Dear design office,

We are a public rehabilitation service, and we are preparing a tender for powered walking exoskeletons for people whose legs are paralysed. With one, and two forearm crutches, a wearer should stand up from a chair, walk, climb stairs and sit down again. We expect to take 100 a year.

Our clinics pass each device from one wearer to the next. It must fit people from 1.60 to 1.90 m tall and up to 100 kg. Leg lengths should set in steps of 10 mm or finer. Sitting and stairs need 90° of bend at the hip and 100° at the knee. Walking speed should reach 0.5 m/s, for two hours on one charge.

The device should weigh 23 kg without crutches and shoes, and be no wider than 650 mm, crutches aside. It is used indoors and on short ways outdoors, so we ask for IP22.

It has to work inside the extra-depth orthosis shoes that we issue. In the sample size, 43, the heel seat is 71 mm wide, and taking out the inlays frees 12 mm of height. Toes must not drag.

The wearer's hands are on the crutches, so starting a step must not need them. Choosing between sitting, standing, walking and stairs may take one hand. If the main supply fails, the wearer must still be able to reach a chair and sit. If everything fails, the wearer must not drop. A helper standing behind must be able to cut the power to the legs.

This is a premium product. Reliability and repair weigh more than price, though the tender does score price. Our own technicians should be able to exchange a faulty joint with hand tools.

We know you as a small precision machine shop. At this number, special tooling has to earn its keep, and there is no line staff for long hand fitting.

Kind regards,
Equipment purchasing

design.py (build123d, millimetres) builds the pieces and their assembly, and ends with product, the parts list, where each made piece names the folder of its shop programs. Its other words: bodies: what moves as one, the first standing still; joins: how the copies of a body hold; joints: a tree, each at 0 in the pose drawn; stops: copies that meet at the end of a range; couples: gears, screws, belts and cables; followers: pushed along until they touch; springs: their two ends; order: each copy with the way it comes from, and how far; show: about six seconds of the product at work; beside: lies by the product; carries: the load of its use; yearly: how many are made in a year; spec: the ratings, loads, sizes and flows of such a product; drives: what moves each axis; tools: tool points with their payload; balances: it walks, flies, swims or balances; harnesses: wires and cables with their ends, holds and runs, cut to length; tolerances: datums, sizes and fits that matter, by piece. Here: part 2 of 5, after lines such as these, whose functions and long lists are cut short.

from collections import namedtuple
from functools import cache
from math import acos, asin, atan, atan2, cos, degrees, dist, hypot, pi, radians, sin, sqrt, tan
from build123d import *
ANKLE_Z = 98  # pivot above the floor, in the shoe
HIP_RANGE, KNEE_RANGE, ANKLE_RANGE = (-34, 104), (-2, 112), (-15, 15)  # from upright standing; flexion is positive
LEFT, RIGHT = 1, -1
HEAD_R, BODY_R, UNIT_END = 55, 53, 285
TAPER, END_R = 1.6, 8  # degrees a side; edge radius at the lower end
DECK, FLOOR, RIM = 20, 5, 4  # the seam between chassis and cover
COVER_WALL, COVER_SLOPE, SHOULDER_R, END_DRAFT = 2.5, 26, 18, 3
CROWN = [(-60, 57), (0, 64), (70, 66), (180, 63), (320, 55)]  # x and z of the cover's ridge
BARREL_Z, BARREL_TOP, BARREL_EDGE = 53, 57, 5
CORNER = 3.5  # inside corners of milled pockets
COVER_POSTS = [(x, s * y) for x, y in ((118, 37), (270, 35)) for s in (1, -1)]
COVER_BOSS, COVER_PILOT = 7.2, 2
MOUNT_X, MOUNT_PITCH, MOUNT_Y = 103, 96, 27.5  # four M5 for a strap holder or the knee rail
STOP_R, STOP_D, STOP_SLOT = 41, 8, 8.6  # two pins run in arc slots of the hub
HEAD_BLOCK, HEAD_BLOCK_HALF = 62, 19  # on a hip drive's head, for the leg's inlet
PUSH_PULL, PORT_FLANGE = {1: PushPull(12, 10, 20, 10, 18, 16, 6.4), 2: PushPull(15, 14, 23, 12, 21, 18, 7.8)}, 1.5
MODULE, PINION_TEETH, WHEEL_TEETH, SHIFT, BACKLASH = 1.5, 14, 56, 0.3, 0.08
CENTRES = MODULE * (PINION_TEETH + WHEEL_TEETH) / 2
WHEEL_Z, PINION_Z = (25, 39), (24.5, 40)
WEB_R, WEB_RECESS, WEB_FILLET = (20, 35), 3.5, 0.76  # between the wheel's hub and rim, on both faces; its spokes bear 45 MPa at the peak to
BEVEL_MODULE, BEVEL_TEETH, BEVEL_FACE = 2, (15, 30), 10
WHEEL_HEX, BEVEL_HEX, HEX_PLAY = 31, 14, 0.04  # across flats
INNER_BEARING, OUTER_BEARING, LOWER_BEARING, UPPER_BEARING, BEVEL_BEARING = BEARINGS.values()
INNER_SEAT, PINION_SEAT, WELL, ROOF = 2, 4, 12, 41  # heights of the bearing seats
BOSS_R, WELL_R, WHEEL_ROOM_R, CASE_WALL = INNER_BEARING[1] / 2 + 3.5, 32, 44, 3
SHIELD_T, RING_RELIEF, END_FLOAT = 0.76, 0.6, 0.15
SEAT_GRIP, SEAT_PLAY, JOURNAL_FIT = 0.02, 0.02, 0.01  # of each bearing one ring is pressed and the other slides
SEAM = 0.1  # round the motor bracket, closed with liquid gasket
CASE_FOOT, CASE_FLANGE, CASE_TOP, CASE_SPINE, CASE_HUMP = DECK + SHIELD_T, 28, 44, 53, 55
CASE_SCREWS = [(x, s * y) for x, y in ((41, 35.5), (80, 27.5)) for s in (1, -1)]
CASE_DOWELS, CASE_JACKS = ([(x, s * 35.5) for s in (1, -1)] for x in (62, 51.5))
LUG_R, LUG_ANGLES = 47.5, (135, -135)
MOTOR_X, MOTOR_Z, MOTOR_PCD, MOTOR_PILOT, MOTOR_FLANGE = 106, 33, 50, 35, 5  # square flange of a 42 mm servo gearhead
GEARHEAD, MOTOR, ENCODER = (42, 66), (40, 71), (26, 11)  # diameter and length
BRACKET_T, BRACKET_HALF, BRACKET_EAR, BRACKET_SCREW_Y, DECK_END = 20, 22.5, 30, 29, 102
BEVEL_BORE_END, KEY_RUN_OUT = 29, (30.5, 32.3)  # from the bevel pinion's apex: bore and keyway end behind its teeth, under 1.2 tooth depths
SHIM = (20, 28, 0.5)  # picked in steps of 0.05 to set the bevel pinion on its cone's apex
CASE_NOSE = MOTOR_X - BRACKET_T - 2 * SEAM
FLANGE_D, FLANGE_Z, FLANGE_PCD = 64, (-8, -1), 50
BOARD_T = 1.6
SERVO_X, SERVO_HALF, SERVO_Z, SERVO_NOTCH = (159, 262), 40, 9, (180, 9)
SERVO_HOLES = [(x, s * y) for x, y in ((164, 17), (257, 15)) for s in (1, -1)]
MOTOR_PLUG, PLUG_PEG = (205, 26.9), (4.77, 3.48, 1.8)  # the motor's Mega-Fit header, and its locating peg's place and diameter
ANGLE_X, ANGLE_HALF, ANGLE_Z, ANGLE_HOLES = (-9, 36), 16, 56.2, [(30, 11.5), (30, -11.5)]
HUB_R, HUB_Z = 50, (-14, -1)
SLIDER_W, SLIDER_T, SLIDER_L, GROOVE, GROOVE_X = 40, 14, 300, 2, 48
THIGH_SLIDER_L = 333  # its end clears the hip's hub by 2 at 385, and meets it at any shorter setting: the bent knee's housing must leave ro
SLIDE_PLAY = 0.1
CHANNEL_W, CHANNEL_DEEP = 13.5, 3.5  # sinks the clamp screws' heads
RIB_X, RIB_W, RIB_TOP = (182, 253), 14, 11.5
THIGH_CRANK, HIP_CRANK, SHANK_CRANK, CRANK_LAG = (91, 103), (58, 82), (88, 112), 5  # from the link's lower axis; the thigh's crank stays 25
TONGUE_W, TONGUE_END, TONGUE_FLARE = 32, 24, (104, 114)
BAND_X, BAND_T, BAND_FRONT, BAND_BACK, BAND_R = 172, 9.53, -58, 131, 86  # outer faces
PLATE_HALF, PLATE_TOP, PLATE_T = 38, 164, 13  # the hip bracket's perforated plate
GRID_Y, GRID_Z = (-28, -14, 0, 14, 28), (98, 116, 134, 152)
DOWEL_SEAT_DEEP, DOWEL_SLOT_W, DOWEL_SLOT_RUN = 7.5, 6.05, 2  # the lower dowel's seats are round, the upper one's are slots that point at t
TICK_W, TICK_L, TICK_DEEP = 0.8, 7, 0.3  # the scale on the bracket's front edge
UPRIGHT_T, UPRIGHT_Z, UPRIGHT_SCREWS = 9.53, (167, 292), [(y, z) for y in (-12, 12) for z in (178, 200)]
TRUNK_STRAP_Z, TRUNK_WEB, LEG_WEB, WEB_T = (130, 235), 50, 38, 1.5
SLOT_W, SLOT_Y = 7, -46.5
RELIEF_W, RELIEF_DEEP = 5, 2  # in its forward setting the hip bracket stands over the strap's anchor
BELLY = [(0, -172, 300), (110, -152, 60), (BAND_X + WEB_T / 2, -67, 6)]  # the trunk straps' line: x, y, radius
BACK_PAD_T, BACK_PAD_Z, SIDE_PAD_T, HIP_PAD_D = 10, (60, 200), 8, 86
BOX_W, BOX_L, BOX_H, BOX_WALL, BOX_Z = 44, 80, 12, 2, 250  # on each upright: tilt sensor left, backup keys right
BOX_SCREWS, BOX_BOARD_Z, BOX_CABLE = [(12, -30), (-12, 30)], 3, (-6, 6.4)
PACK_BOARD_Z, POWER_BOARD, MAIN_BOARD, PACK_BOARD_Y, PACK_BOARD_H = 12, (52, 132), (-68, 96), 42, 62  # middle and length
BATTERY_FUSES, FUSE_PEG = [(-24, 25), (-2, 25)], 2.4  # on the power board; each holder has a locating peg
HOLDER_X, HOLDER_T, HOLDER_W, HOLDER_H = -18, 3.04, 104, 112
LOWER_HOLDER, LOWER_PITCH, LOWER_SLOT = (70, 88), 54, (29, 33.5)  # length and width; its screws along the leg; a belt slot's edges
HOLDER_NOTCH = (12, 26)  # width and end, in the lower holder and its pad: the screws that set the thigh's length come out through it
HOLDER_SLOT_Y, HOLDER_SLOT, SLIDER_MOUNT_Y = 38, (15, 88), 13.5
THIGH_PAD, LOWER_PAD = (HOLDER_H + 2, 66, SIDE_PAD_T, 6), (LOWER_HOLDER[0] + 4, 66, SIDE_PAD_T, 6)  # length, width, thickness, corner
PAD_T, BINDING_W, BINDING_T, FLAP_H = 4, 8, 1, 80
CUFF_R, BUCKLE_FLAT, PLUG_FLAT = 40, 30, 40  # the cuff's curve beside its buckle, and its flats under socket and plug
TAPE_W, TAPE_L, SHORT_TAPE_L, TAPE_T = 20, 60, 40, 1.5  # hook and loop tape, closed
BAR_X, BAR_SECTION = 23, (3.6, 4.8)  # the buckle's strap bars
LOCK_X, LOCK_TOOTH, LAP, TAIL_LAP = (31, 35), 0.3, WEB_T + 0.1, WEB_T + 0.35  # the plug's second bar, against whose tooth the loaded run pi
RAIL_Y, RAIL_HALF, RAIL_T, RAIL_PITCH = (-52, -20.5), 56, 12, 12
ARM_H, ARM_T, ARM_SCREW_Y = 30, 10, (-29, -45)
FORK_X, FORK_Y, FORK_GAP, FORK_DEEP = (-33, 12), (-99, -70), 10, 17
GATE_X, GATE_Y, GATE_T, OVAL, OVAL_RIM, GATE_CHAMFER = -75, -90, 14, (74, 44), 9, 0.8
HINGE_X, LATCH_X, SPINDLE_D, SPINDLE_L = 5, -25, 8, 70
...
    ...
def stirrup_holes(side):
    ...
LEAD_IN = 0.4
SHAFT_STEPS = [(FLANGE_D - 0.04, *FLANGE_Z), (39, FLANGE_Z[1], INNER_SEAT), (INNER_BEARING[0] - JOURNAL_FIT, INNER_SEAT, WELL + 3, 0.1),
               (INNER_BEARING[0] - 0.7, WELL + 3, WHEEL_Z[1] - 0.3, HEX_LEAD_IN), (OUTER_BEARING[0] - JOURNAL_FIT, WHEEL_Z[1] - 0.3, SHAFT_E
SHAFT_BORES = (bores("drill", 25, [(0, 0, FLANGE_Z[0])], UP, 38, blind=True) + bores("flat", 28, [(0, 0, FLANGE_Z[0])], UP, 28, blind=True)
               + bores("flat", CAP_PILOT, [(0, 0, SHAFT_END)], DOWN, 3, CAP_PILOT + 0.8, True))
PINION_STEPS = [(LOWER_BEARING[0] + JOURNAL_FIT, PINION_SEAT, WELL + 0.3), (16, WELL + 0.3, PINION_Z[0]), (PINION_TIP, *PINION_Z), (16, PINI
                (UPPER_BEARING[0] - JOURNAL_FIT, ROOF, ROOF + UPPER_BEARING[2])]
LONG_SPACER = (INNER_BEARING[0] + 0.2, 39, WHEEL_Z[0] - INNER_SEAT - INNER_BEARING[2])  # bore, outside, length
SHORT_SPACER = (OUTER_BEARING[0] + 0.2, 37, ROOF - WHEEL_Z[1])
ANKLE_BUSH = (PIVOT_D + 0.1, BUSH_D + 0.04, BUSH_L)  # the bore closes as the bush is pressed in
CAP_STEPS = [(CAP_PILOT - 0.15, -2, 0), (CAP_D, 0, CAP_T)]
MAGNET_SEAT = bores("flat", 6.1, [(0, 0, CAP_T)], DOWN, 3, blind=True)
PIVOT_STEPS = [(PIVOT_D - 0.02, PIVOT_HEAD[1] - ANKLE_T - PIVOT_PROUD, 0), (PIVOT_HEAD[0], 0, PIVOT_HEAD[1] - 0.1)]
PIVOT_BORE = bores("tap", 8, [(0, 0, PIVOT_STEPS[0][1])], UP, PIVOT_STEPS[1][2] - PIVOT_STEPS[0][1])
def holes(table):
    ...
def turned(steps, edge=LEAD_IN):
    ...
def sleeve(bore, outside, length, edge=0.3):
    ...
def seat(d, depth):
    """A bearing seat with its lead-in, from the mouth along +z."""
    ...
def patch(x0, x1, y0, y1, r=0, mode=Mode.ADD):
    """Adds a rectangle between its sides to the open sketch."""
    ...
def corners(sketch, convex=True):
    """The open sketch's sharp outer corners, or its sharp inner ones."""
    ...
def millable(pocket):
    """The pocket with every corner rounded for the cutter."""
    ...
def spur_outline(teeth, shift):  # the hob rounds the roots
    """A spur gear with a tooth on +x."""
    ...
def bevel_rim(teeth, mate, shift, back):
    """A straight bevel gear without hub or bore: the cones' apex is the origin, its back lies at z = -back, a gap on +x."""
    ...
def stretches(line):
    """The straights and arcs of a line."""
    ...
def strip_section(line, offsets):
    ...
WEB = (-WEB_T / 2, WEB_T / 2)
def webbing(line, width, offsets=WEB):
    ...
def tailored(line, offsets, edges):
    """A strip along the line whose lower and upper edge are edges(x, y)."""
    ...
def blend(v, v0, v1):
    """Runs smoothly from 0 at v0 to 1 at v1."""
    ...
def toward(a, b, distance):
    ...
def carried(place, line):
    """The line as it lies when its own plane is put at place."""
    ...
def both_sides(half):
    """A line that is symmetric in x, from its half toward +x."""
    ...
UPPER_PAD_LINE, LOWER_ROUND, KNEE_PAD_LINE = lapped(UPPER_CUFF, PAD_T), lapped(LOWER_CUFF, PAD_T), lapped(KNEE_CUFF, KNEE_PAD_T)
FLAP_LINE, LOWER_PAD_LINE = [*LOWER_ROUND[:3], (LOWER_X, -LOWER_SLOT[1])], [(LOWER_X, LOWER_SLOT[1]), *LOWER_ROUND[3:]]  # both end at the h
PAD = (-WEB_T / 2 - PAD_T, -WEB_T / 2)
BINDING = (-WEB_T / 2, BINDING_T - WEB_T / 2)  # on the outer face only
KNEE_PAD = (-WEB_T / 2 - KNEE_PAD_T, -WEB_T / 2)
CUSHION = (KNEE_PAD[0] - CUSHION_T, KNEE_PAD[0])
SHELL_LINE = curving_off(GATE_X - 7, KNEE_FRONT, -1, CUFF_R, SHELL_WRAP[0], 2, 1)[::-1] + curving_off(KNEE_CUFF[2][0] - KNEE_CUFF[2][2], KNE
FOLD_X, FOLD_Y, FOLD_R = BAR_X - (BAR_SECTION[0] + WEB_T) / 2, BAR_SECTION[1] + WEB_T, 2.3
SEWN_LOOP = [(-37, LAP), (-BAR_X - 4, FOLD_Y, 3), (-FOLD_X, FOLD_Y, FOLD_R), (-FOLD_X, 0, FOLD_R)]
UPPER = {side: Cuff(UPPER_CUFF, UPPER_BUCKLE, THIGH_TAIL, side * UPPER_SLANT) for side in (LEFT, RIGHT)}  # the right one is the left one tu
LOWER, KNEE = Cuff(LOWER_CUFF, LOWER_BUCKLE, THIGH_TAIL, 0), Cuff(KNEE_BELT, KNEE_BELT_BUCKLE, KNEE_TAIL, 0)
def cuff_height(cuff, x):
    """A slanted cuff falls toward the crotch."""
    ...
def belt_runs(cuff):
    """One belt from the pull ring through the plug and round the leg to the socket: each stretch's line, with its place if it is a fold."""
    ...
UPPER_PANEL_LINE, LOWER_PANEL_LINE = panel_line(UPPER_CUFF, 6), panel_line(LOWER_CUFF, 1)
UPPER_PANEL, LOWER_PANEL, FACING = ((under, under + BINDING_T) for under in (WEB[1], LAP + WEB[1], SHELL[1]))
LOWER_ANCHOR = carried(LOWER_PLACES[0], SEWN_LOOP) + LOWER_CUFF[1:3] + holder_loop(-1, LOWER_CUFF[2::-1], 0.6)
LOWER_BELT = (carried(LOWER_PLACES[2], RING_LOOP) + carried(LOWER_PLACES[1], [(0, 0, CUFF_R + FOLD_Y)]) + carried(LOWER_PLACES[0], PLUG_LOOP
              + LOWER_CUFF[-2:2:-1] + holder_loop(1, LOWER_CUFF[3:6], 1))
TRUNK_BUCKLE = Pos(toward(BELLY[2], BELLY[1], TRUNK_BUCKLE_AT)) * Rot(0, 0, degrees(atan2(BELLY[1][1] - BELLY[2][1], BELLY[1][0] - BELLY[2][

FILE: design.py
STIRRUP_LINE = [(0, ANKLE_ROOF), (0, STIRRUP_KNEE, STIRRUP_R + STIRRUP_T / 2), (FOOT_X + STIRRUP_HEEL, SOLE_TOP - STIRRUP_T / 2, STIRRUP_R + STIRRUP_T / 2),
                (FOOT_X - STIRRUP_TONGUE[2], SOLE_TOP - STIRRUP_T / 2)]
STIRRUP = (-STIRRUP_T / 2, STIRRUP_T / 2)
WRIST_LINE = [(-10, -WRIST[1]), (WRIST[0] / 2, -WRIST[1], WRIST[2]), (WRIST[0] / 2, -WEB_T / 2, WRIST[2]), (-WRIST[0] / 2, -WEB_T / 2, WRIST[2]),
              (-WRIST[0] / 2, -WRIST[1] - WEB_T - TAPE_T, WRIST[2]), (10, -WRIST[1] - WEB_T - TAPE_T)]  # the ends lap, hook on loop


def anchor_line(face, other):
    """From a trunk buckle's socket along one face of the frame, through its slot, and back to be sewn to itself."""
    half = WEB_T / 2 if other > face else -WEB_T / 2
    near, far, lap, slot = face - half, other + half, face + 1.2 * half, SLOT_Y - (SLOT_W - WEB_T) / 2
    (x1, y1, _), (x2, y2, r) = BELLY[1:]
    corner = y2 + (near - x2) * (y1 - y2) / (x1 - x2)
    end = [(lap, y2)] if half > 0 else [(lap, corner + 0.6, r - WEB_T), toward((lap, corner + 0.6), (x1 - WEB_T, y1), 5)]
    return carried(TRUNK_BUCKLE, SEWN_LOOP) + [(near, corner, r), (near, slot, FOLD_R), (far, slot, FOLD_R),
                                               (far, BAND_FRONT - WEB_T / 2, FOLD_R), (lap, BAND_FRONT - WEB_T / 2, FOLD_R), *end]


BAND_ANCHOR, UPRIGHT_ANCHOR = anchor_line(BAND_X, BAND_X - BAND_T), anchor_line(BAND_X, BAND_X + UPRIGHT_T)


# ---- Drive unit
def body_plan(inset, end):
    """The housing's tapering body, round about the joint's axis."""
    r = BODY_R - inset
    x, y = r * sin(radians(TAPER)), r * cos(radians(TAPER))
    with BuildSketch() as plan:
        with BuildLine():
            ThreePointArc((x, y), (-r, 0), (x, -y))
            Polyline((x, -y), (end, -half_width(end, inset)), (end, half_width(end, inset)), (x, y))
        make_face()
    return plan.sketch


@cache
def cover_form(wall):
    """The cover's outside, or with a wall the room in it: a crowned body with sloping flanks, and the barrel round the joint."""
    low, high, slope = DECK - 6, 72, tan(radians(COVER_SLOPE))
    inset = wall / cos(radians(COVER_SLOPE))
    with BuildPart() as form:
        loft([Pos(0, 0, z) * body_plan(inset + (z - DECK) * slope, UNIT_END + 30) for z in (low, high)], ruled=True)
        with BuildSketch(Plane.XZ):
            with BuildLine():
                ridge = Spline(*[(x, z - wall) for x, z in CROWN])
                Polyline(ridge @ 1, (CROWN[-1][0], high + 10), (CROWN[0][0], high + 10), ridge @ 0)
            make_face()
        extrude(amount=HEAD_R + 15, both=True, mode=Mode.SUBTRACT)
        fillet(form.faces().sort_by(Axis.Z)[-1].edges().sort_by(Axis.X)[:-1], SHOULDER_R - wall)
        split(bisect_by=Plane((UNIT_END - wall, 0, DECK), z_dir=(-1, 0, -tan(radians(END_DRAFT)))))
        fillet(form.faces().sort_by(Axis.X)[-1].edges().sort_by(Axis.Z)[1:], END_R - wall)
        with BuildSketch(Plane.XZ):
            draft = tan(radians(1.2))
            Polygon((0, low), (HEAD_R - wall + (DECK - low) * draft, low), (HEAD_R - wall - (BARREL_Z - DECK) * draft, BARREL_Z - wall), (0, BARREL_TOP - wall), align=None)
            fillet(vertices().sort_by(Axis.X)[-2], BARREL_EDGE - wall)
        revolve(axis=Axis.Z)
        split(bisect_by=Plane.XY.offset(DECK - 2 * wall))
    return form.part


def cover_bosses():
    """Four bosses, cored for heat-set inserts."""
    foot, r, high = DECK - COVER_PILOT, COVER_BOSS / 2, 40
    with BuildPart() as cores:
        with Locations(*level(COVER_POSTS, foot)):
            Cylinder(2, 5, align=ON_FLOOR)
            Cone(1.98, 1.55, high, align=ON_FLOOR)
        add(cover_form(COVER_WALL), mode=Mode.INTERSECT)
    with BuildPart() as bosses:
        for x, y in COVER_POSTS:
            with Locations((x, y, foot)):
                Cone(r, r + 0.4, high, align=ON_FLOOR)
            with BuildSketch(Plane.XZ.offset(-y)):  # a rib ties it to the flank
                Polygon((x - 0.55, DECK + 1), (x + 0.55, DECK + 1), (x + 0.9, foot + high), (x - 0.9, foot + high), align=None)
            extrude(amount=14, dir=(0, y, 0))
        add(cover_form(COVER_WALL / 2), mode=Mode.INTERSECT)
        add(cores.part, mode=Mode.SUBTRACT)
    return bosses.part


def make_drive_cover():
    with BuildPart() as cover:
        add(cover_form(0))
        add(cover_form(COVER_WALL), mode=Mode.SUBTRACT)
        add(cover_bosses())
    return cover.part


def gear_deck(end):
    """Adds the land round the bevel wheel, which takes the gear case's screws, to the open sketch."""
    patch(35, 68, -40, 40, 6)
    patch(50, end, -35, 35, 3)


@cache
def chassis_blank(head_block):
    """The tray that carries a drive: bearing seats, bevel well, cable ways, posts, and the slider's groove underneath."""
    with BuildPart() as chassis:
        with BuildSketch() as plan:
            add(body_plan(0, UNIT_END))
            fillet(vertices().group_by(Axis.X)[-1], END_R)
            Circle(HEAD_R)
            if head_block:
                patch(-HEAD_BLOCK, 0, -HEAD_BLOCK_HALF, HEAD_BLOCK_HALF, 2)
                fillet([v for v in corners(plan, False) if v.X < 0], 10)
        extrude(amount=DECK)
        with BuildSketch(Plane.XY.offset(FLOOR), mode=Mode.PRIVATE) as room:
            add(body_plan(RIM, UNIT_END - 6))
            patch(-HEAD_R, PUSH_PULL[2].length - HEAD_BLOCK, -20, 20, mode=Mode.SUBTRACT)
            with BuildSketch(mode=Mode.SUBTRACT):
                Circle(BOSS_R)
                patch(0, CENTRES, -24, 24)
                with Locations((CENTRES, 0)):
                    Circle(WELL_R + 2.5)
                gear_deck(DECK_END)
                for angle, at in zip(LUG_ANGLES, polar(LUG_R + 5, LUG_ANGLES)):
                    with Locations(at):
                        SlotCenterToCenter(10, 9, rotation=angle)
                for x, y in COVER_POSTS:
                    way = y / abs(y)
                    patch(x - 6.5, x + (6.5 if x < SERVO_X[0] else 20), y - way * 6.5, way * HEAD_R * 1.2, 5)
        extrude(millable(room.sketch.face()), amount=DECK, dir=UP, mode=Mode.SUBTRACT)
        with BuildSketch(Plane.XY.offset(FLOOR)):  # lands for the stop pins and the slider's screws
            patch(*RIB_X, -RIB_W / 2, RIB_W / 2, 6)
            with BuildSketch() as lands:
                patch(-20, 20, 2 - BODY_R, BODY_R - 2)
                add(body_plan(RIM, UNIT_END), mode=Mode.SUBTRACT)
                patch(-7, 7, 2 - BODY_R, BODY_R - 2)
                Circle(BOSS_R)
                fillet(corners(lands, False), CORNER)
        extrude(amount=RIB_TOP - FLOOR)
        with Locations(*level(MOUNTS[2:], FLOOR)):
            Cylinder(5.5, SERVO_Z - FLOOR, align=ON_FLOOR)
        with Locations(*level(SERVO_HOLES, FLOOR)):
            Cylinder(3.5, SERVO_Z - FLOOR, align=ON_FLOOR)
        with BuildSketch(Plane.XY.offset(WELL)):  # the bevel pair's well and the motor bracket's slot
            with Locations((CENTRES, 0)):
                Circle(WELL_R)
            patch(CENTRES, MOTOR_X + 1, -BRACKET_HALF, BRACKET_HALF)
            Circle(INNER_BEARING[1] / 2 + 1)
        extrude(amount=DECK, mode=Mode.SUBTRACT)
        with Locations(Plane((0, 0, WELL), z_dir=DOWN)):
            add(seat(INNER_BEARING[1] - SEAT_GRIP, WELL - INNER_SEAT), mode=Mode.SUBTRACT)
            Cylinder(INNER_BEARING[1] / 2 - 2, WELL, align=ON_FLOOR, mode=Mode.SUBTRACT)
        with Locations(Plane((CENTRES, 0, WELL), z_dir=DOWN)):
            add(seat(LOWER_BEARING[1] + SEAT_PLAY, WELL - PINION_SEAT), mode=Mode.SUBTRACT)
            Cylinder(LOWER_BEARING[1] / 2 - 2, WELL - PINION_SEAT + RING_RELIEF, align=ON_FLOOR, mode=Mode.SUBTRACT)
        with BuildSketch():
            patch(GROOVE_X, UNIT_END + 20, -SLIDER_W / 2, SLIDER_W / 2, 7)
        extrude(amount=GROOVE, mode=Mode.SUBTRACT)
        add(holes(CHASSIS_HOLES), mode=Mode.SUBTRACT)
    return chassis.part


def chassis_with(ports):
    with BuildPart() as chassis:
        add(chassis_blank(HEAD_PORT in ports))
        add(holes(port_holes(ports)), mode=Mode.SUBTRACT)
    return chassis.part


def make_hip_chassis():
    return chassis_with([HEAD_PORT, FOOT_PORT])


def make_left_knee_chassis():
    return chassis_with([side_port(LEFT)])


def make_right_knee_chassis():
    return chassis_with([side_port(RIGHT)])


def case_plan(flange):
    """The gear case seen along the axis, with or without its flange."""
    with BuildSketch() as plan:
        Circle(WHEEL_ROOM_R + CASE_WALL)
        with Locations(*LUGS):
            Circle(3.3)
        if flange:
            gear_deck(CASE_NOSE)
            patch(0, 50, -40, 40)
        else:
            patch(0, CASE_NOSE, -BRACKET_HALF, BRACKET_HALF)
        fillet(corners(plan, False), CORNER)
    return plan.sketch


def make_gear_case():
    tunnel = CENTRES + UPPER_BEARING[1] / 2 + CASE_WALL
    with BuildPart() as case:
        extrude(Pos(0, 0, CASE_FOOT) * case_plan(True), amount=CASE_FLANGE - CASE_FOOT, dir=UP)
        extrude(Pos(0, 0, CASE_FLANGE) * case_plan(False), amount=CASE_TOP - CASE_FLANGE, dir=UP)
        with BuildSketch(Plane.XY.offset(CASE_TOP)) as spine:
            Circle(OUTER_BEARING[1] / 2 + 4)
            patch(0, CASE_NOSE, -BRACKET_HALF, BRACKET_HALF)
            fillet(corners(spine, False), 8)
        extrude(amount=CASE_SPINE - CASE_TOP)
        with BuildSketch(Plane.XY.offset(CASE_SPINE)):
            patch(tunnel - CASE_WALL, CASE_NOSE, -BRACKET_HALF, BRACKET_HALF)
        extrude(amount=CASE_HUMP - CASE_SPINE)
        with Locations(*level(ANGLE_HOLES, CASE_SPINE)):
            Cylinder(3.5, ANGLE_Z - CASE_SPINE, align=ON_FLOOR)
        with BuildSketch():
            Circle(WHEEL_ROOM_R)
            with Locations((CENTRES, 0)):
                Circle(UPPER_BEARING[1] / 2 + 1)
        extrude(amount=ROOF, mode=Mode.SUBTRACT)
        with Locations((CENTRES, 0)):
            Cylinder(WELL_R, WHEEL_Z[0], align=ON_FLOOR, mode=Mode.SUBTRACT)
        with BuildSketch():
            patch(tunnel, CASE_NOSE + 20, -19, 19, 7)
        extrude(amount=CASE_HUMP - CASE_WALL, mode=Mode.SUBTRACT)
        for x, (_, outside, width) in ((0, OUTER_BEARING), (CENTRES, UPPER_BEARING)):
            with Locations((x, 0, ROOF)):
                add(seat(outside - SEAT_GRIP, width + END_FLOAT), mode=Mode.SUBTRACT)
                Cylinder(outside / 2 - 2, CASE_HUMP - ROOF, align=ON_FLOOR, mode=Mode.SUBTRACT)
        add(holes(CASE_HOLES), mode=Mode.SUBTRACT)
    return case.part


def make_grease_shield():
    """Shuts the gear case off from the cable way under it."""
    with BuildPart() as shield:
        with BuildSketch():
            add(case_plan(True))
            Circle(LONG_SPACER[1] / 2 + 3, mode=Mode.SUBTRACT)
            with Locations((CENTRES, 0)):
                Circle(WELL_R, mode=Mode.SUBTRACT)
            patch(CENTRES, MOTOR_X, -BRACKET_HALF, BRACKET_HALF, mode=Mode.SUBTRACT)
            with Locations(*CASE_SCREWS, *CASE_DOWELS):
                Circle(2.25, mode=Mode.SUBTRACT)
            with Locations(*LUGS):
                Circle(1.7, mode=Mode.SUBTRACT)
        extrude(amount=SHIELD_T)
    return shield.part


def make_motor_bracket():
    """The gear room's end wall: it carries the bevel pinion's bearing and, in line with it, the gearhead."""
    half = BRACKET_HALF - SEAM
    with BuildPart() as bracket:
        with BuildSketch() as face:
            patch(-half, half, WELL + SEAM - MOTOR_Z, CASE_HUMP - MOTOR_Z)
            patch(-35, 35, DECK - MOTOR_Z, BRACKET_EAR - MOTOR_Z, 1)
            fillet([v for v in corners(face, False) if v.Y > DECK - MOTOR_Z + 1], 2.5)
        extrude(amount=BRACKET_T)
        add(seat(MOTOR_PILOT, BRACKET_T), mode=Mode.SUBTRACT)
        with Locations(Plane((0, 0, BRACKET_T), z_dir=DOWN)):
            add(seat(BEVEL_BEARING[1] + SEAT_PLAY, BEVEL_BEARING[2]), mode=Mode.SUBTRACT)
        add(holes(BRACKET_HOLES), mode=Mode.SUBTRACT)
    return bracket.part


def hex_flats(across, z0, z1):
    """What the mill takes from a shaft to leave a hexagon."""
    with BuildPart() as waste:
        with BuildSketch(Plane.XY.offset(z0)):
            Circle(across)
            RegularPolygon((across - HEX_PLAY) / 2, 6, major_radius=False, mode=Mode.SUBTRACT)
        extrude(amount=z1 - z0)
    return waste.part


def make_output_shaft():
    with BuildPart() as shaft:
        add(turned(SHAFT_STEPS))
        add(hex_flats(WHEEL_HEX, WHEEL_Z[0] - 0.5, WHEEL_Z[1]), mode=Mode.SUBTRACT)
        add(holes(SHAFT_HOLES + SHAFT_BORES), mode=Mode.SUBTRACT)
    return shaft.part


def wheel_bore():
    with BuildSketch() as bore:
        RegularPolygon(WHEEL_HEX / 2, 6, major_radius=False)
        fillet(vertices(), 1.5)
    return bore.sketch


def make_output_wheel():
    with BuildPart() as wheel:
        with BuildSketch(Plane.XY.offset(WHEEL_Z[0])):
            add(spur_outline(WHEEL_TEETH, -SHIFT))
            add(wheel_bore(), mode=Mode.SUBTRACT)
        extrude(amount=WHEEL_Z[1] - WHEEL_Z[0], dir=UP)
        with BuildSketch(Plane.XZ):
            for face in WHEEL_Z:
                patch(*WEB_R, face - WEB_RECESS, face + WEB_RECESS, WEB_FILLET)
        revolve(axis=Axis.Z, mode=Mode.SUBTRACT)
        add(holes(WHEEL_HOLES), mode=Mode.SUBTRACT)
    return wheel.part


def make_pinion_shaft():
    with BuildPart() as shaft:
        add(turned([PINION_STEPS[0], (PINION_STEPS[1][0], PINION_STEPS[1][1], ROOF), PINION_STEPS[-1]]))
        add(hex_flats(BEVEL_HEX, WELL, PINION_Z[0]), mode=Mode.SUBTRACT)
        extrude(Pos(0, 0, PINION_Z[0]) * spur_outline(PINION_TEETH, SHIFT), amount=PINION_Z[1] - PINION_Z[0], dir=UP)
    return shaft.part


def make_long_spacer():
    return sleeve(*LONG_SPACER)


def make_short_spacer():
    return sleeve(*SHORT_SPACER)


def make_shaft_cap():
    with BuildPart() as cap:
        add(turned(CAP_STEPS))
        add(holes(CAP_HOLES + MAGNET_SEAT), mode=Mode.SUBTRACT)
    return cap.part


def make_bevel_wheel():
    with BuildPart() as wheel:
        add(bevel_rim(BEVEL_TEETH[1], BEVEL_TEETH[0], -SHIFT, MOTOR_Z - WELL - 1))
        add(turned([(20, WELL - MOTOR_Z, -16), (26, -16, PINION_Z[0] - MOTOR_Z)]))
        with BuildSketch():
            RegularPolygon(BEVEL_HEX / 2, 6, major_radius=False)
        extrude(amount=-MOTOR_Z, mode=Mode.SUBTRACT)
    return wheel.part


def make_bevel_pinion():
    """Its hub runs in a bearing of its own."""
    ring, end = CENTRES + BRACKET_T - MOTOR_X, CENTRES + 4 - MOTOR_X
    with BuildPart() as pinion:
        add(bevel_rim(*BEVEL_TEETH, SHIFT, 32))
        add(turned([(BEVEL_BEARING[0] + JOURNAL_FIT, end, ring + SHIM[2]), (24, ring + SHIM[2], -30)]))
        with BuildSketch(Plane.XY.offset(end)):
            Circle(6.03)
        extrude(amount=-end - BEVEL_BORE_END, mode=Mode.SUBTRACT)
        with BuildSketch(Plane.XY.offset(end)):
            patch(0, 7.8, -2, 2)  # keyway, DIN 6885
        extrude(amount=-end - KEY_RUN_OUT[1], mode=Mode.SUBTRACT)
        with BuildSketch(Plane.XY.offset(-KEY_RUN_OUT[1])):  # the slotting tool's run-out
            Circle(7.9)
        extrude(amount=KEY_RUN_OUT[1] - KEY_RUN_OUT[0], mode=Mode.SUBTRACT)
    return pinion.part


def make_gear_motor():
    z1, z2 = -GEARHEAD[1], -GEARHEAD[1] - MOTOR[1]
    with BuildPart() as motor:
        add(turned([(ENCODER[0], z2 - ENCODER[1], z2), (MOTOR[0], z2, z1), (GEARHEAD[0] - 0.5, z1, 0), (MOTOR_PILOT - 0.02, 0, 2)]))
        with BuildSketch():
            RectangleRounded(GEARHEAD[0], GEARHEAD[0], 2)
        extrude(amount=-MOTOR_FLANGE)
        with Locations((0, 0, -10)):
            Cylinder(7.55, 12, align=ON_FLOOR, mode=Mode.SUBTRACT)
        add(holes(bores("drill", 3.4, level(MOTOR_SCREWS, 0), DOWN, MOTOR_FLANGE)), mode=Mode.SUBTRACT)
    return motor.part


def make_gear_motor_shaft():
    with BuildPart() as shaft:
        add(turned([(15, -9.95, 3), (12, 3, 24)]))
        with BuildSketch(Plane.YZ.offset(3.5)):
            with Locations((0, 13)):
                SlotOverall(16, 4, rotation=90)
        extrude(amount=4, mode=Mode.SUBTRACT)
    return shaft.part


def make_motor_key():
    with BuildPart() as key:
        with BuildSketch():
            SlotOverall(16, 4)
        extrude(amount=4)
    return key.part


def bearing_ring(size, outer):
    """One ring of a sealed ball bearing; the outer one carries the seals."""
    bore, outside, width = size
    land = bore / 2 + (outside - bore) * 0.16
    if not outer:
        return sleeve(bore, 2 * land, width)
    with BuildPart() as ring:
        with BuildSketch(Plane.XZ):
            patch(outside / 2 - (outside - bore) * 0.13, outside / 2, 0, width)
            chamfer(vertices().group_by(Axis.X)[-1], 0.3)
            patch(land + 0.05, outside / 2 - 1, 0.4, width - 0.4)
        revolve(axis=Axis.Z)
    return ring.part


def bare_board(x0, x1, half, screws, hole=3.2, notch=None):
    with BuildPart() as board:
        with BuildSketch() as plan:
            patch(x0, x1, -half, half)
            if notch:
                patch(notch[0], x1 + 1, -notch[1], notch[1], mode=Mode.SUBTRACT)
            fillet(plan.vertices(), 3 if notch else 5)
            with Locations(*screws):
                Circle(hole / 2, mode=Mode.SUBTRACT)
        extrude(amount=BOARD_T)
    return board.part


def servo_board_blank():
    return bare_board(*SERVO_X, SERVO_HALF, SERVO_HOLES, notch=SERVO_NOTCH)


def make_servo_board():
    with BuildPart() as board:
        add(servo_board_blank())
        add(holes(bores("drill", PLUG_PEG[2], [(MOTOR_PLUG[0] + PLUG_PEG[0], MOTOR_PLUG[1] + PLUG_PEG[1], 0)], UP, BOARD_T)), mode=Mode.SUBTRACT)
    return board.part


def make_angle_board():
    return bare_board(*ANGLE_X, ANGLE_HALF, ANGLE_HOLES)


def power_board_blank():
    return bare_board(-POWER_BOARD[1] / 2, POWER_BOARD[1] / 2, PACK_BOARD_H / 2, board_holes(POWER_BOARD[1]))

def make_power_board():
    with BuildPart() as board:
        add(power_board_blank())
        add(holes(bores("drill", FUSE_PEG, level(BATTERY_FUSES, 0), UP, BOARD_T)), mode=Mode.SUBTRACT)
    return board.part


def make_main_board():
    return bare_board(-MAIN_BOARD[1] / 2, MAIN_BOARD[1] / 2, PACK_BOARD_H / 2, board_holes(MAIN_BOARD[1]))


def make_tilt_board():
    return bare_board(3.5 - BOX_W / 2, BOX_W / 2 - 3.5, BOX_L / 2 - 5, BOX_SCREWS)


def make_key_board():
    return make_tilt_board()


def make_remote_board():
    return bare_board(2.8 - REMOTE_L / 2, REMOTE_L / 2 - 2.8, REMOTE_W / 2 - 2.8, REMOTE_PINS, REMOTE_PIN_D)


# ---- Links. Each is drawn like a drive: x runs down the leg, z outward, the origin is its lower axis.
def cranked(lower, upper, crank, top):
    """Side view of a link whose faces step from lower (z0, z1) to upper (z0, z1): its inner and its outer line."""
    lag = CRANK_LAG if upper[0] > lower[0] else -CRANK_LAG
    return [[(HUB_R + 1, lower[k]), (-crank[0] - shift, lower[k]), (-crank[1] - shift, upper[k]), (-top - 1, upper[k])] for k, shift in ((0, lag), (1, 0))]


HIP_BRACKET_SIDE = cranked(HUB_Z, (PLATE_FACE, PLATE_FACE + PLATE_T), HIP_CRANK, PLATE_TOP)
THIGH_SIDE = cranked(HUB_Z, (THIGH_FACE, THIGH_FACE + SLIDER_T), THIGH_CRANK, THIGH_SLIDER_L)
SHANK_SIDE = cranked((TONGUE_FACE, TONGUE_FACE + SLIDER_T), (BAR_FACE, GROOVE), SHANK_CRANK, SLIDER_L)
SLIDER_HALF = (SLIDER_W - SLIDE_PLAY) / 2


def link_blank(plan, side_view):
    with BuildPart() as link:
        extrude(plan, amount=40, both=True)
        with BuildSketch(Plane.XZ):
            Polygon(*side_view[1], *side_view[0][::-1], align=None)
        extrude(amount=HUB_R + 1, both=True, mode=Mode.INTERSECT)
    return link.part


def hub_pockets(swing):
    """The flange's register, and the two arc slots whose ends are the joint's hard stops."""
    with BuildPart() as pockets:
        with Locations(Plane((0, 0, HUB_Z[1]), z_dir=DOWN)):
            add(seat(FLANGE_D, HUB_Z[1] - FLANGE_Z[0]))
        with BuildSketch(Plane.XY.offset(FLANGE_Z[0] + 1)):
            for pin in (90, -90):
                SlotArc(Edge.make_three_point_arc(*polar(STOP_R, (pin + swing[0], pin + sum(swing) / 2, pin + swing[1]))), STOP_SLOT)
        extrude(amount=HUB_Z[1] - FLANGE_Z[0] - 1, dir=UP)
    return pockets.part


def screw_channel(face):
    with BuildPart() as channel:
        with BuildSketch(Plane.XY.offset(face)):
            with Locations(((INDEX[0][0] + INDEX[-1][0]) / 2, 0)):
                SlotCenterToCenter(INDEX[0][0] - INDEX[-1][0], CHANNEL_W)
        extrude(amount=CHANNEL_DEEP, both=True)
    return channel.part


def dowel_slots():
    """The upper dowel's seats with their lead-ins: the flanks take the torque, and the dowels' distance is free."""
    with BuildPart() as slots:
        for width, deep, taper in ((DOWEL_SLOT_W, DOWEL_SEAT_DEEP, 0), (DOWEL_SLOT_W + 2 * LEAD_IN, LEAD_IN, 45)):
            with BuildSketch(Plane.XY.offset(PLATE_FACE)):
                for at, (_, end) in zip(SLOT_SEATS[LEFT], dowel_slot_ends(LEFT)):
                    SlotCenterPoint(at[:2], end[:2], width)
            extrude(amount=deep, taper=taper)
    return slots.part


def make_left_hip_bracket():
    with BuildSketch() as plan:
        Circle(HUB_R)
        patch(-PLATE_TOP, 0, -PLATE_HALF, PLATE_HALF, 8)
        fillet(corners(plan, False), 25)
    with BuildPart() as bracket:
        add(link_blank(plan.sketch, HIP_BRACKET_SIDE))
        add(hub_pockets([-a for a in HIP_RANGE]), mode=Mode.SUBTRACT)
        add(holes(HIP_BRACKET_HOLES[LEFT]), mode=Mode.SUBTRACT)
        add(dowel_slots(), mode=Mode.SUBTRACT)
        with BuildSketch(Plane.XY.offset(PLATE_FACE)):
            patch(-PLATE_TOP - 10, TRUNK_WEB / 2 + 7 - TRUNK_STRAP_Z[0], -PLATE_HALF - 10, RELIEF_W - PLATE_HALF, 6)
        extrude(amount=RELIEF_DEEP, mode=Mode.SUBTRACT)
        with BuildSketch(Plane.XZ.offset(PLATE_HALF)):
            with Locations(*[(-z, PLATE_FACE + PLATE_T / 2) for z in GRID_Z]):
                SlotCenterToCenter(TICK_L, TICK_W, rotation=90)
        extrude(amount=-TICK_DEEP, mode=Mode.SUBTRACT)
    return bracket.part


def mirrored(piece, plane):
    with BuildPart() as other:
        add(piece)
        mirror(about=plane, mode=Mode.REPLACE)
    return other.part


def make_right_hip_bracket():
    return mirrored(make_left_hip_bracket(), Plane.XZ)


def make_left_thigh_slider():
    with BuildSketch() as plan:
        Circle(HUB_R)
        patch(-THIGH_SLIDER_L, 0, -SLIDER_HALF, SLIDER_HALF, 8)
        fillet(corners(plan, False), 25)
    with BuildPart() as slider:
        add(link_blank(plan.sketch, THIGH_SIDE))
        add(hub_pockets(KNEE_RANGE), mode=Mode.SUBTRACT)
        add(screw_channel(THIGH_FACE), mode=Mode.SUBTRACT)
        add(holes(THIGH_HOLES), mode=Mode.SUBTRACT)
    return slider.part


def make_right_thigh_slider():
    return mirrored(make_left_thigh_slider(), Plane.XZ)


def make_shank_slider():
    tongue = (TONGUE_W - SLIDE_PLAY) / 2
    half = [(-TONGUE_END, tongue), (-TONGUE_FLARE[0], tongue), (-TONGUE_FLARE[1], SLIDER_HALF), (-SLIDER_L, SLIDER_HALF)]
    with BuildSketch() as plan:
        Polygon(*half, *[(x, -y) for x, y in half[::-1]], align=None)
        fillet(plan.vertices(), 8)
    with BuildPart() as slider:
        add(link_blank(plan.sketch, SHANK_SIDE))
        add(screw_channel(BAR_FACE), mode=Mode.SUBTRACT)
        add(holes(SHANK_HOLES), mode=Mode.SUBTRACT)
    return slider.part


# ---- Ankle and foot
def ankle_outline():
    half = [(12, -ANKLE_NOSE), (ANKLE_HALF, 4), (ANKLE_HALF, 30), (ANKLE_WAIST, 44), (ANKLE_WAIST, ANKLE_TOP)]
    with BuildSketch() as outline:
        Polygon(*both_sides(half), align=None)
        fillet(vertices().filter_by_position(Axis.Y, -ANKLE_NOSE, ANKLE_SADDLE), 12)
        patch(-TONGUE_W / 2, TONGUE_W / 2, ANKLE_SADDLE, ANKLE_TOP + 10, 7, Mode.SUBTRACT)
        fillet(vertices().group_by(Axis.Y)[-1], 1.5)
    return outline.sketch


def make_ankle_body():
    with BuildPart() as ankle:
        extrude(Plane.YZ * ankle_outline(), amount=ANKLE_T / 2, both=True)
        with BuildSketch(Plane.YZ):
            patch(-ANKLE_HALF, ANKLE_HALF, -ANKLE_NOSE, ANKLE_ROOF)
        extrude(amount=ANKLE_SLOT / 2, both=True, mode=Mode.SUBTRACT)
        with BuildSketch(Plane.YZ.offset(ANKLE_T / 2)):
            patch(-TONGUE_W / 2, TONGUE_W / 2, TONGUE_END, ANKLE_TOP + 10, 7)
        extrude(amount=-GROOVE, mode=Mode.SUBTRACT)
        with BuildSketch(Plane.YZ.offset(-ANKLE_T / 2)):  # a pocket under the pad saves weight
            patch(-TONGUE_W / 2, TONGUE_W / 2, ANKLE_SCREW_Z[0] - 6, ANKLE_TOP + 10, 7)
        extrude(amount=ANKLE_POCKET, mode=Mode.SUBTRACT)
        add(holes(ANKLE_HOLES + CHANNELS), mode=Mode.SUBTRACT)
        add(holes(bores("tap", CHANNEL_SCREW, [c.at for c in CHANNELS], DOWN, CHANNEL_THREAD)), mode=Mode.SUBTRACT)
    return ankle.part


def make_ankle_pad():
    with BuildPart() as pad:
        extrude(ankle_outline(), amount=ANKLE_PAD_T, dir=UP)
    return pad.part


def stirrup_plan():
    """Seen from above: the sole, and the tongue that takes the wearer's weight from the ball of the foot."""
    (front, back), (end, tip, root) = STIRRUP_SOLE, STIRRUP_TONGUE
    with BuildSketch() as plan:
        Polygon((10, front), (10, back), (FOOT_X - root, back), (FOOT_X - root, front), (FOOT_X - tip, end), (FOOT_X + tip, end), (FOOT_X + tip, front), align=None)
        fillet(vertices().filter_by_position(Axis.X, 2 * FOOT_X, 0), 7)
    return plan.sketch


def make_left_stirrup():
    (front, back), flank = STIRRUP_SOLE, ANKLE_RANGE[1]
    root, crest, run_out = (Vector(LOBE_Y, -LOBE_DROP) + Vector(at) for at in polar(LOBE_R, (125, 90, 90 - flank)))
    ear = run_out + Vector(polar(FLANK_L, [-flank])[0])
    with BuildSketch() as head:  # a lobe under each plunger, and beyond it the flank that ends the range
        with BuildLine():
            ThreePointArc(root, crest, run_out)
            Polyline(run_out, ear, (ear.X - 2, 3), (STIRRUP_NECK, -14), (STIRRUP_NECK, -34), (0, -34), (0, root.Y), root)
        make_face()
        mirror(about=Plane.YZ)
    with BuildSketch() as outline:
        add([face if face.normal_at().Z > 0 else -face for face in head.sketch.faces()])
        fillet(vertices().filter_by_position(Axis.Y, -20, -10), 12)
        Circle(THRUST_WASHER[1] / 2 + 0.5)
        fillet([v for v in corners(outline) + corners(outline, False) if v.Y > 0], 2)
        patch(STIRRUP_TONGUE[0] - 1, back + 1, -ANKLE_Z, -34)
    with BuildPart() as stirrup:
        extrude(Plane.XZ * strip_section(STIRRUP_LINE, STIRRUP), amount=-STIRRUP_TONGUE[0], both=True)
        with BuildPart(mode=Mode.INTERSECT):
            extrude(stirrup_plan(), amount=ANKLE_Z, both=True)
            Box(ANKLE_T, 4 * LOBE_Y, 2 * ANKLE_ROOF)
        extrude(Plane.YZ * outline.sketch, amount=-2 * FOOT_X, both=True, mode=Mode.INTERSECT)
        slant = stretches(STIRRUP_LINE)[2]
        down = Vector(cos(slant.heading), 0, sin(slant.heading))
        with BuildSketch(Plane((slant.start.X, 0, slant.start.Y), down, down.cross(Vector(0, 1, 0)))):  # along the slant the neck widens to the sole
            for way, edge in ((-1, front), (1, back)):
                Polygon(*[(0, way * STIRRUP_NECK), (10, way * STIRRUP_NECK), (30, edge), (slant.length, edge), (slant.length, edge + 9 * way), (0, edge + 9 * way)][::way], align=None)
            fillet(vertices().filter_by_position(Axis.X, 9, 31), 12)
        extrude(amount=STIRRUP_T, both=True, mode=Mode.SUBTRACT)
        with BuildSketch(Plane.XZ):  # the head's ground faces end short of the bend
            for s in (1, -1):
                patch(s * STIRRUP_HEAD_T / 2, s * STIRRUP_T, -ANKLE_NOSE, ANKLE_ROOF)
        extrude(amount=2 * LOBE_Y, both=True, mode=Mode.SUBTRACT)
        add(holes(stirrup_holes(LEFT)), mode=Mode.SUBTRACT)
    return stirrup.part


def make_right_stirrup():
    return mirrored(make_left_stirrup(), Plane.YZ)


def make_stirrup_pad():
    return flat_pad(*STIRRUP_PAD)


def make_ankle_bush():
    return sleeve(*ANKLE_BUSH)


def make_ankle_pivot():
    with BuildPart() as pivot:
        add(turned(PIVOT_STEPS))
        add(holes(PIVOT_BORE), mode=Mode.SUBTRACT)
    return pivot.part


def make_ankle_plunger():
    return turned([(PLUNGER_D, 0, PLUNGER_L)])


def make_ankle_spring():
    return sleeve(SPRING_D - 2 * SPRING_WIRE, SPRING_D, SPRING_FITTED, 0)


def foot_outline(z, toe, heel, ball, waist, outward=0):
    """A left foot's outline about the ankle; behind the ball it may lie further outward."""
    points = [(0, heel), (0.72 * waist, 0.7 * heel), (waist, 0.15 * heel), (waist, 0.2 * toe), (ball, 0.55 * toe), (0.68 * ball, 0.86 * toe), (-0.12 * ball, toe),
              (-0.8 * ball, 0.88 * toe), (-ball, 0.58 * toe), (-0.88 * waist, 0.2 * toe), (-0.86 * waist, 0.15 * heel), (-0.66 * waist, 0.7 * heel)]
    shares = (0.3, 1.2, 1.1, 1, 0.2, 0, 0, 0, 0, 0.7, 0.8, 0.3)
    return Face(Wire([Edge.make_spline([Vector(x + outward * share, y, z) for (x, y), share in zip(points, shares)], periodic=True, parameters=list(range(len(points) + 1)))]))


def footbed(z, inset):
    toe, *others = FOOTPLATE
    return foot_outline(z, toe + inset, *[size - inset for size in others])


def toe_spring():
    with BuildPart() as wedge:
        with BuildSketch(Plane.YZ):
            Polygon(*TOE_SPRING, (TOE_SPRING[-1][0], 0), align=None)
        extrude(amount=70, both=True)
    return wedge.part


def stirrup_notch():
    """Where the stirrup rises through footplate and liner."""
    with BuildSketch() as notch:
        patch(FOOT_NOTCH, -FOOT_X, STIRRUP_SOLE[0] - 3, STIRRUP_SOLE[1] + 1, 1)
    return notch.sketch


def make_left_footplate():
    rim = FOOTPLATE_T + CUP_H
    with BuildPart() as cup:
        extrude(footbed(FOOTPLATE_T, CUP_WALL), amount=CUP_H, dir=UP)
    with BuildPart() as pocket:  # the stirrup lies flush in the underside, so that the plate sits flat in the shoe
        extrude(Plane.XZ * strip_section([*STIRRUP_LINE[:-1], (2 * FOOT_X, STIRRUP_LINE[-1][1])], (-15, STIRRUP_T / 2)), amount=-FOOTPLATE[0], both=True)
        extrude(Face(stirrup_plan().face().outer_wire().offset_2d(POCKET_PLAY)), amount=ANKLE_Z, both=True, mode=Mode.INTERSECT)
    with BuildPart() as plate:
        extrude(footbed(0, 0), amount=rim, dir=UP)
        add(cup.part, mode=Mode.SUBTRACT)
        with BuildSketch(Plane.YZ):  # the cup's rim stiffens the arch, and falls to the ball
            Polygon((-210, FOOTPLATE_T), (CUP_FALL[0], FOOTPLATE_T), (CUP_FALL[1], rim), (-210, rim), align=None)
        extrude(amount=70, both=True, mode=Mode.SUBTRACT)
        add([toe_spring(), Pos(-FOOT_X, 0, -INSOLE_Z) * pocket.part], mode=Mode.SUBTRACT)
        extrude(stirrup_notch(), amount=rim, mode=Mode.SUBTRACT)
        add(holes(bores("drill", 4.5, [(x - FOOT_X, y, FOOTPLATE_T) for x, y in FOOT_SCREWS], DOWN, FOOTPLATE_T, 8.96)), mode=Mode.SUBTRACT)
    return plate.part


def make_right_footplate():
    return mirrored(make_left_footplate(), Plane.YZ)


def make_foot_liner():
    with BuildPart() as liner:
        extrude(footbed(0, CUP_WALL + 0.7), amount=LINER_T, dir=UP)
        extrude(stirrup_notch(), amount=LINER_T, mode=Mode.SUBTRACT)
    return liner.part


def shoe_last(grow):
    rows = [(z, toe - grow * (1 + min(k, 3) * 0.7), heel + grow, ball + grow, waist + grow, lean) for k, (z, toe, heel, ball, waist, lean) in enumerate(SHOE)]
    return Solid.make_loft([foot_outline(*row).outer_wire() for row in rows])


@cache
def left_shoe_upper():
    with BuildPart() as straps:  # two hook-and-loop straps over the instep
        with BuildSketch(Plane.YZ):
            with Locations((-66, 72), (-104, 58)):
                RectangleRounded(26, 66, 6, rotation=22)
        extrude(amount=70, both=True)
        add(shoe_last(3.5), mode=Mode.INTERSECT)
    with BuildPart() as overlays:  # toe cap and heel counter, sewn on
        with BuildSketch(Plane.YZ):
            Polygon((-220, 0), (-128, 0), (-150, 24), (-220, 36), align=None)
            Polygon((5, 0), (80, 0), (80, 52), (35, 40), align=None)
        extrude(amount=70, both=True)
        add(shoe_last(1.2), mode=Mode.INTERSECT)
    with BuildPart() as room:
        add(shoe_last(-3))
        add(toe_spring(), mode=Mode.SUBTRACT)
    with BuildPart() as upper:
        add(shoe_last(0))
        add([straps.part, overlays.part])
        add(room.part, mode=Mode.SUBTRACT)
        with Locations((0, 0, 30 - INSOLE_Z)):  # the collar dips under the ankle
            Cylinder(56, 140, rotation=(0, 90, 0), mode=Mode.SUBTRACT)
    return upper.part


@cache
def left_shoe_sole():
    _, toe, heel, ball, waist, _ = SHOE[0]
    floor = -ANKLE_Z - INSOLE_Z
    with BuildPart() as sole:
        extrude(foot_outline(0, toe - 3, heel + 3, ball + 3, waist + 3), amount=-floor, dir=DOWN)
        with BuildSketch(Plane.YZ):  # toe spring and the arch before the heel
            Polygon((toe - 5, floor), (toe + 65, floor), (toe - 5, floor + 10), align=None)
            Polygon((-75, floor), (-18, floor), (-22, floor + 7), align=None)
        extrude(amount=70, both=True, mode=Mode.SUBTRACT)
    return sole.part


# ---- Cuffs, buckles and the knee bracket
def make_strap_holder():
    with BuildPart() as holder:
        with BuildSketch():
            RectangleRounded(HOLDER_H, HOLDER_W, 16)
            with Locations((0, HOLDER_SLOT_Y), (0, -HOLDER_SLOT_Y)):
                RectangleRounded(HOLDER_SLOT[1], HOLDER_SLOT[0], 2, mode=Mode.SUBTRACT)
            with GridLocations(MOUNT_PITCH, 2 * MOUNT_Y, 2, 2):
                Circle(2.75, mode=Mode.SUBTRACT)
        extrude(amount=HOLDER_T)
    return holder.part


def key_notch():
    """Takes the way to the thigh's clamp screws out of the open sketch."""
    patch(-LOWER_HOLDER[0], HOLDER_NOTCH[1], -HOLDER_NOTCH[0] / 2, HOLDER_NOTCH[0] / 2, 4, Mode.SUBTRACT)


def make_lower_holder():
    with BuildPart() as holder:
        with BuildSketch() as plate:
            RectangleRounded(*LOWER_HOLDER, 14)
            key_notch()
            fillet(corners(plate), 2)
            for s in (1, -1):
                patch(-LEG_WEB / 2 - 0.5, LEG_WEB / 2 + 0.5, s * LOWER_SLOT[0], s * LOWER_SLOT[1], 0.5, Mode.SUBTRACT)
            with GridLocations(LOWER_PITCH, 2 * SLIDER_MOUNT_Y, 2, 2):
                Circle(2.75, mode=Mode.SUBTRACT)
        extrude(amount=HOLDER_T)
    return holder.part


def flat_pad(length, width, thickness, r=10):
    with BuildPart() as pad:
        with BuildSketch():
            RectangleRounded(length, width, r)
        extrude(amount=thickness)
    return pad.part


def make_side_pad():
    return flat_pad(78, 50, SIDE_PAD_T)


def make_thigh_pad():  # it covers the holder's screws
    return flat_pad(*THIGH_PAD)


def make_lower_pad():
    length, width, thickness, r = LOWER_PAD
    with BuildPart() as pad:
        with BuildSketch():
            RectangleRounded(length, width, r)
            key_notch()
        extrude(amount=thickness)
    return pad.part


def make_hip_pad():
    with BuildPart() as pad:
        Cylinder(HIP_PAD_D / 2, SIDE_PAD_T, align=ON_FLOOR)
    return pad.part


def upper_edges(side):
    """The upper cuff narrows toward the crotch."""
    def edges(x, y):
        middle, half = cuff_height(UPPER[side], x), 42 - 11 * blend(x, -70, -185)
        return middle - half, middle + half
    return edges


def lower_edges(x, y):
    half = FLAP_H / 2 - 10 * blend(x, -80, -165)
    return -half, half


def knee_edges(x, y):
    half = 28 + 24 * blend(y, 25, -45)
    return -half, half


def border(edges, upper):
    """The band of binding tape along one edge of a pad."""
    return lambda x, y: (edges(x, y)[1] - BINDING_W, edges(x, y)[1]) if upper else (edges(x, y)[0], edges(x, y)[0] + BINDING_W)


def make_left_upper_cuff():
    return tailored(UPPER_PAD_LINE, PAD, upper_edges(LEFT))


def make_right_upper_cuff():
    return tailored(UPPER_PAD_LINE, PAD, upper_edges(RIGHT))


def make_lower_cuff():
    return tailored(LOWER_PAD_LINE, PAD, lower_edges)


def make_lower_flap():
    return webbing(FLAP_LINE, FLAP_H, PAD)


def make_flap_binding():
    return webbing(FLAP_LINE, BINDING_W, BINDING)


def make_left_top_binding():
    return tailored(UPPER_PAD_LINE, BINDING, border(upper_edges(LEFT), True))


def make_left_bottom_binding():
    return tailored(UPPER_PAD_LINE, BINDING, border(upper_edges(LEFT), False))


def make_right_top_binding():
    return tailored(UPPER_PAD_LINE, BINDING, border(upper_edges(RIGHT), False))


def make_right_bottom_binding():
    return tailored(UPPER_PAD_LINE, BINDING, border(upper_edges(RIGHT), True))


def make_lower_binding_a():
    return tailored(LOWER_PAD_LINE, BINDING, border(lower_edges, True))


def make_lower_binding_b():
    return tailored(LOWER_PAD_LINE, BINDING, border(lower_edges, False))


def between_bindings(edges):
    return lambda x, y: (edges(x, y)[0] + BINDING_W, edges(x, y)[1] - BINDING_W)


def make_left_cuff_panel():
    return tailored(UPPER_PANEL_LINE, UPPER_PANEL, between_bindings(upper_edges(LEFT)))


def make_right_cuff_panel():
    return tailored(UPPER_PANEL_LINE, UPPER_PANEL, between_bindings(upper_edges(RIGHT)))


def make_flap_panel():
    return webbing(LOWER_PANEL_LINE, FLAP_H - 2 * BINDING_W, LOWER_PANEL)


def shell_facing(way):
    """Cloth on the knee shell's front, on one side of the belt."""
    def edges(x, y):
        return sorted((way * BELT_TUNNEL[0] / 2, way * (SHELL_H / 2 - SHELL_CORNER * blend(y, KNEE_FRONT + 2, KNEE_FRONT + SHELL_CORNER))))

    with BuildPart() as facing:
        add(tailored(SHELL_LINE, FACING, edges))
        with Locations((GATE_X, SHELL_FRONT, 0)):
            Box(CARRIER_T + 1, 4 * BINDING_T, 2 * CARRIER_SCREW_Z + 11, mode=Mode.SUBTRACT)
    return facing.part


def make_shell_facing_a():
    return shell_facing(1)


def make_shell_facing_b():
    return shell_facing(-1)


def make_knee_pad():
    return tailored(KNEE_PAD_LINE, KNEE_PAD, knee_edges)


def make_knee_binding_a():
    return tailored(KNEE_PAD_LINE, BINDING, border(knee_edges, True))


def make_knee_binding_b():
    return tailored(KNEE_PAD_LINE, BINDING, border(knee_edges, False))


def make_knee_cushion():
    return webbing(SHELL_LINE, SHELL_H + 10, CUSHION)


def belt_stretches(cuff):
    """The belt's folds lie square to buckle and ring; between them it follows the cuff, cut to its curve"""
    runs = belt_runs(cuff)
    found = [place and place * webbing(line, LEG_WEB) for place, line in runs]
    for k in (1, 3):
        (first, before), (_, line), (last, after) = runs[k - 1:k + 2]
        ends = [(place.position.X, LEG_WEB / 2 / Plane(place).z_dir.Z) for place in (first, last)]

        def edges(x, y):
            half = ends[1][1] + (ends[0][1] - ends[1][1]) * blend(x, ends[1][0] - BUCKLE_FLAT, ends[1][0] - 2 * BUCKLE_FLAT)
            return cuff_height(cuff, x) - half, cuff_height(cuff, x) + half

        with BuildPart() as stretch:
            add(tailored(line, WEB, edges))
            for place, (x, y), way in ((first, before[-1], 1 if k == 1 else -1), (last, after[0], -1 if k == 1 else 1)):
                with Locations(place * Pos(x + way * PLUG_FLAT / 2, y)):
                    Box(PLUG_FLAT, 2 * WEB_T, 2 * LEG_WEB, mode=Mode.SUBTRACT)
        found[k] = stretch.part
    return found


def belt(cuff):
    with BuildPart() as whole:
        add(belt_stretches(cuff))
    return whole.part


def make_left_upper_belt():
    return belt(UPPER[LEFT])


def make_right_upper_belt():
    return belt(UPPER[RIGHT])


def make_lower_belt():
    return webbing(LOWER_BELT, LEG_WEB)


def make_lower_anchor():
    return webbing(LOWER_ANCHOR, LEG_WEB)


def make_knee_belt():
    return belt(KNEE)


def strap_bar(x, width):
    with BuildPart() as bar:
        with BuildSketch():
            with Locations((x, FOLD_Y / 2)):
                RectangleRounded(*BAR_SECTION, 1.6)
        extrude(amount=width / 2 + 2, both=True)
    return bar.part


def buckle_socket(width):
    half = width / 2 + 3.5
    with BuildPart() as socket:
        with BuildSketch(Plane.XZ.offset(WEB_T / 2)):
            patch(-BAR_X - 2, 10, -half, half, 3)
            with Locations((-5, half + 3), (-5, -half - 3)):  # bays where the fingers reach the prongs
                Ellipse(9.5, 13, mode=Mode.SUBTRACT)
            patch(-BAR_X - 3, 2.5 - FOLD_X, -width / 2 - 0.5, width / 2 + 0.5, mode=Mode.SUBTRACT)
        extrude(amount=-9)
        with BuildSketch(Plane.XZ.offset(-1)):
            patch(-15, 11, 2 - half, half - 2)
            patch(-13, 3, -half, half)
        extrude(amount=-5.5, mode=Mode.SUBTRACT)
        add(strap_bar(-BAR_X, width))
    return socket.part


def buckle_plug(width):
    half = width / 2 + 3.5
    with BuildPart() as plug:
        with BuildSketch(Plane.XZ.offset(WEB_T / 2)):
            patch(10.1, LOCK_X[1] + 1, -half, half, 2)
            patch(FOLD_X - 4, LOCK_X[1] + 2, -width / 2 - 0.5, width / 2 + 0.5, mode=Mode.SUBTRACT)
        extrude(amount=-9)
        with BuildSketch(Plane.XZ.offset(-1.2)):
            for s in (1, -1):  # prongs, each with a shoulder behind the socket's mouth
                prong = [(12, half - 5.5), (12, half - 2.2), (2.9, half - 2.2), (2.9, half), (-5, half - 1), (-14, half - 8), (-13, half - 10), (-3, half - 5.5)]
                Polygon(*[(x, s * z) for x, z in prong[::s]], align=None)
            patch(-10, 12, -2.5, 2.5)
        extrude(amount=-5.1)
        add(strap_bar(BAR_X, width))
        with BuildSketch():
            (near, far), under = LOCK_X, TAIL_LAP + WEB_T / 2
            Polygon((near, under - LOCK_TOOTH), (near + 1.5, under), (far, under), (far, under + 4), (far - 1, under + 5.5), (near, under + 5.5), align=None)
        extrude(amount=width / 2 + 2, both=True)
    return plug.part


def pull_ring(width):
    half = width / 2 + 5
    with BuildPart() as ring:
        with BuildSketch(Plane.XZ):
            for inset, mode in ((0, Mode.ADD), (BAR_SECTION[0], Mode.SUBTRACT)):
                with BuildSketch(mode=mode) as loop:
                    patch(inset - BAR_SECTION[0] / 2, 24 - inset, inset - half, half - inset)
                    fillet(loop.vertices().group_by(Axis.X)[-1], 15 - inset)
                    fillet(loop.vertices().group_by(Axis.X)[0], 4.6 - inset)
        extrude(amount=BAR_SECTION[1] / 2, both=True)
        fillet(ring.faces().filter_by(Axis.Y).edges(), 1.6)
    return ring.part


def make_knee_rail():
    with BuildPart() as rail:
        with BuildSketch(Plane.YZ):
            patch(*RAIL_Y, -RAIL_HALF, RAIL_HALF, 5)
        extrude(amount=-RAIL_T)
        add(holes(RAIL_HOLES), mode=Mode.SUBTRACT)
    return rail.part


def make_knee_arm():
    with BuildPart() as arm:
        with BuildSketch() as plan:
            inner, outer = -RAIL_T - ARM_T, -RAIL_T
            Polygon((FORK_X[0], FORK_Y[0]), (FORK_X[1], FORK_Y[0]), (FORK_X[1], FORK_Y[1] - 5), (outer, FORK_Y[1] + 12), (outer, RAIL_Y[1] + 2), (inner, RAIL_Y[1] + 2),
                    (inner, FORK_Y[1] + 12), (FORK_X[0], FORK_Y[1]), align=None)
            fillet(corners(plan, False), 8)
            fillet(corners(plan), 3)
        extrude(amount=ARM_H / 2, both=True)
        with BuildSketch():
            patch(*FORK_X, FORK_Y[0], FORK_Y[0] + FORK_DEEP)
        extrude(amount=FORK_GAP / 2, both=True, mode=Mode.SUBTRACT)
        with BuildSketch(Plane.XZ.offset(-STRIKER_TIP)):  # the striker's pocket
            patch(FORK_X[0] - 10, STRIKER_X[1] + 5, -FORK_GAP / 2, FORK_GAP / 2, CORNER)
        extrude(amount=STRIKER_L, mode=Mode.SUBTRACT)
        add(holes(ARM_HOLES), mode=Mode.SUBTRACT)
    return arm.part

def make_knee_gate():
    with BuildPart() as gate:
        with BuildSketch(Plane.XZ.offset(-GATE_Y)) as face:
            with Locations((GATE_X, 0)):
                SlotOverall(*OVAL)
            patch(GATE_X, HINGE_X + GATE_TAIL, -GATE_BAR, GATE_BAR, 1)
            fillet(corners(face, False), 5)
            with Locations((GATE_X, 0)):
                SlotOverall(OVAL[0] - 2 * OVAL_RIM, OVAL[1] - 2 * OVAL_RIM, mode=Mode.SUBTRACT)
        extrude(amount=GATE_T / 2, both=True)
        chamfer(gate.faces().sort_by(Axis.Y)[0].edges(), GATE_CHAMFER)
        with BuildSketch():
            with Locations((HINGE_X + GATE_TAIL, GATE_Y + GATE_T / 2)):
                Rectangle(2 * TAIL_STEP, 2 * TAIL_STEP)
        extrude(amount=FORK_GAP / 2, both=True, mode=Mode.SUBTRACT)
        with BuildSketch(Plane.YZ.offset(STRIKER_X[0])):
            root, tip = STRIKER_TIP - STRIKER_L, GATE_BAR - STRIKER_L * tan(radians(STRIKER_ANGLE))
            Polygon((root, -GATE_BAR), (STRIKER_TIP, -tip), (STRIKER_TIP, tip), (root, GATE_BAR), align=None)
        extrude(amount=STRIKER_X[1] - STRIKER_X[0])
        add(holes(GATE_HOLES), mode=Mode.SUBTRACT)
    return gate.part
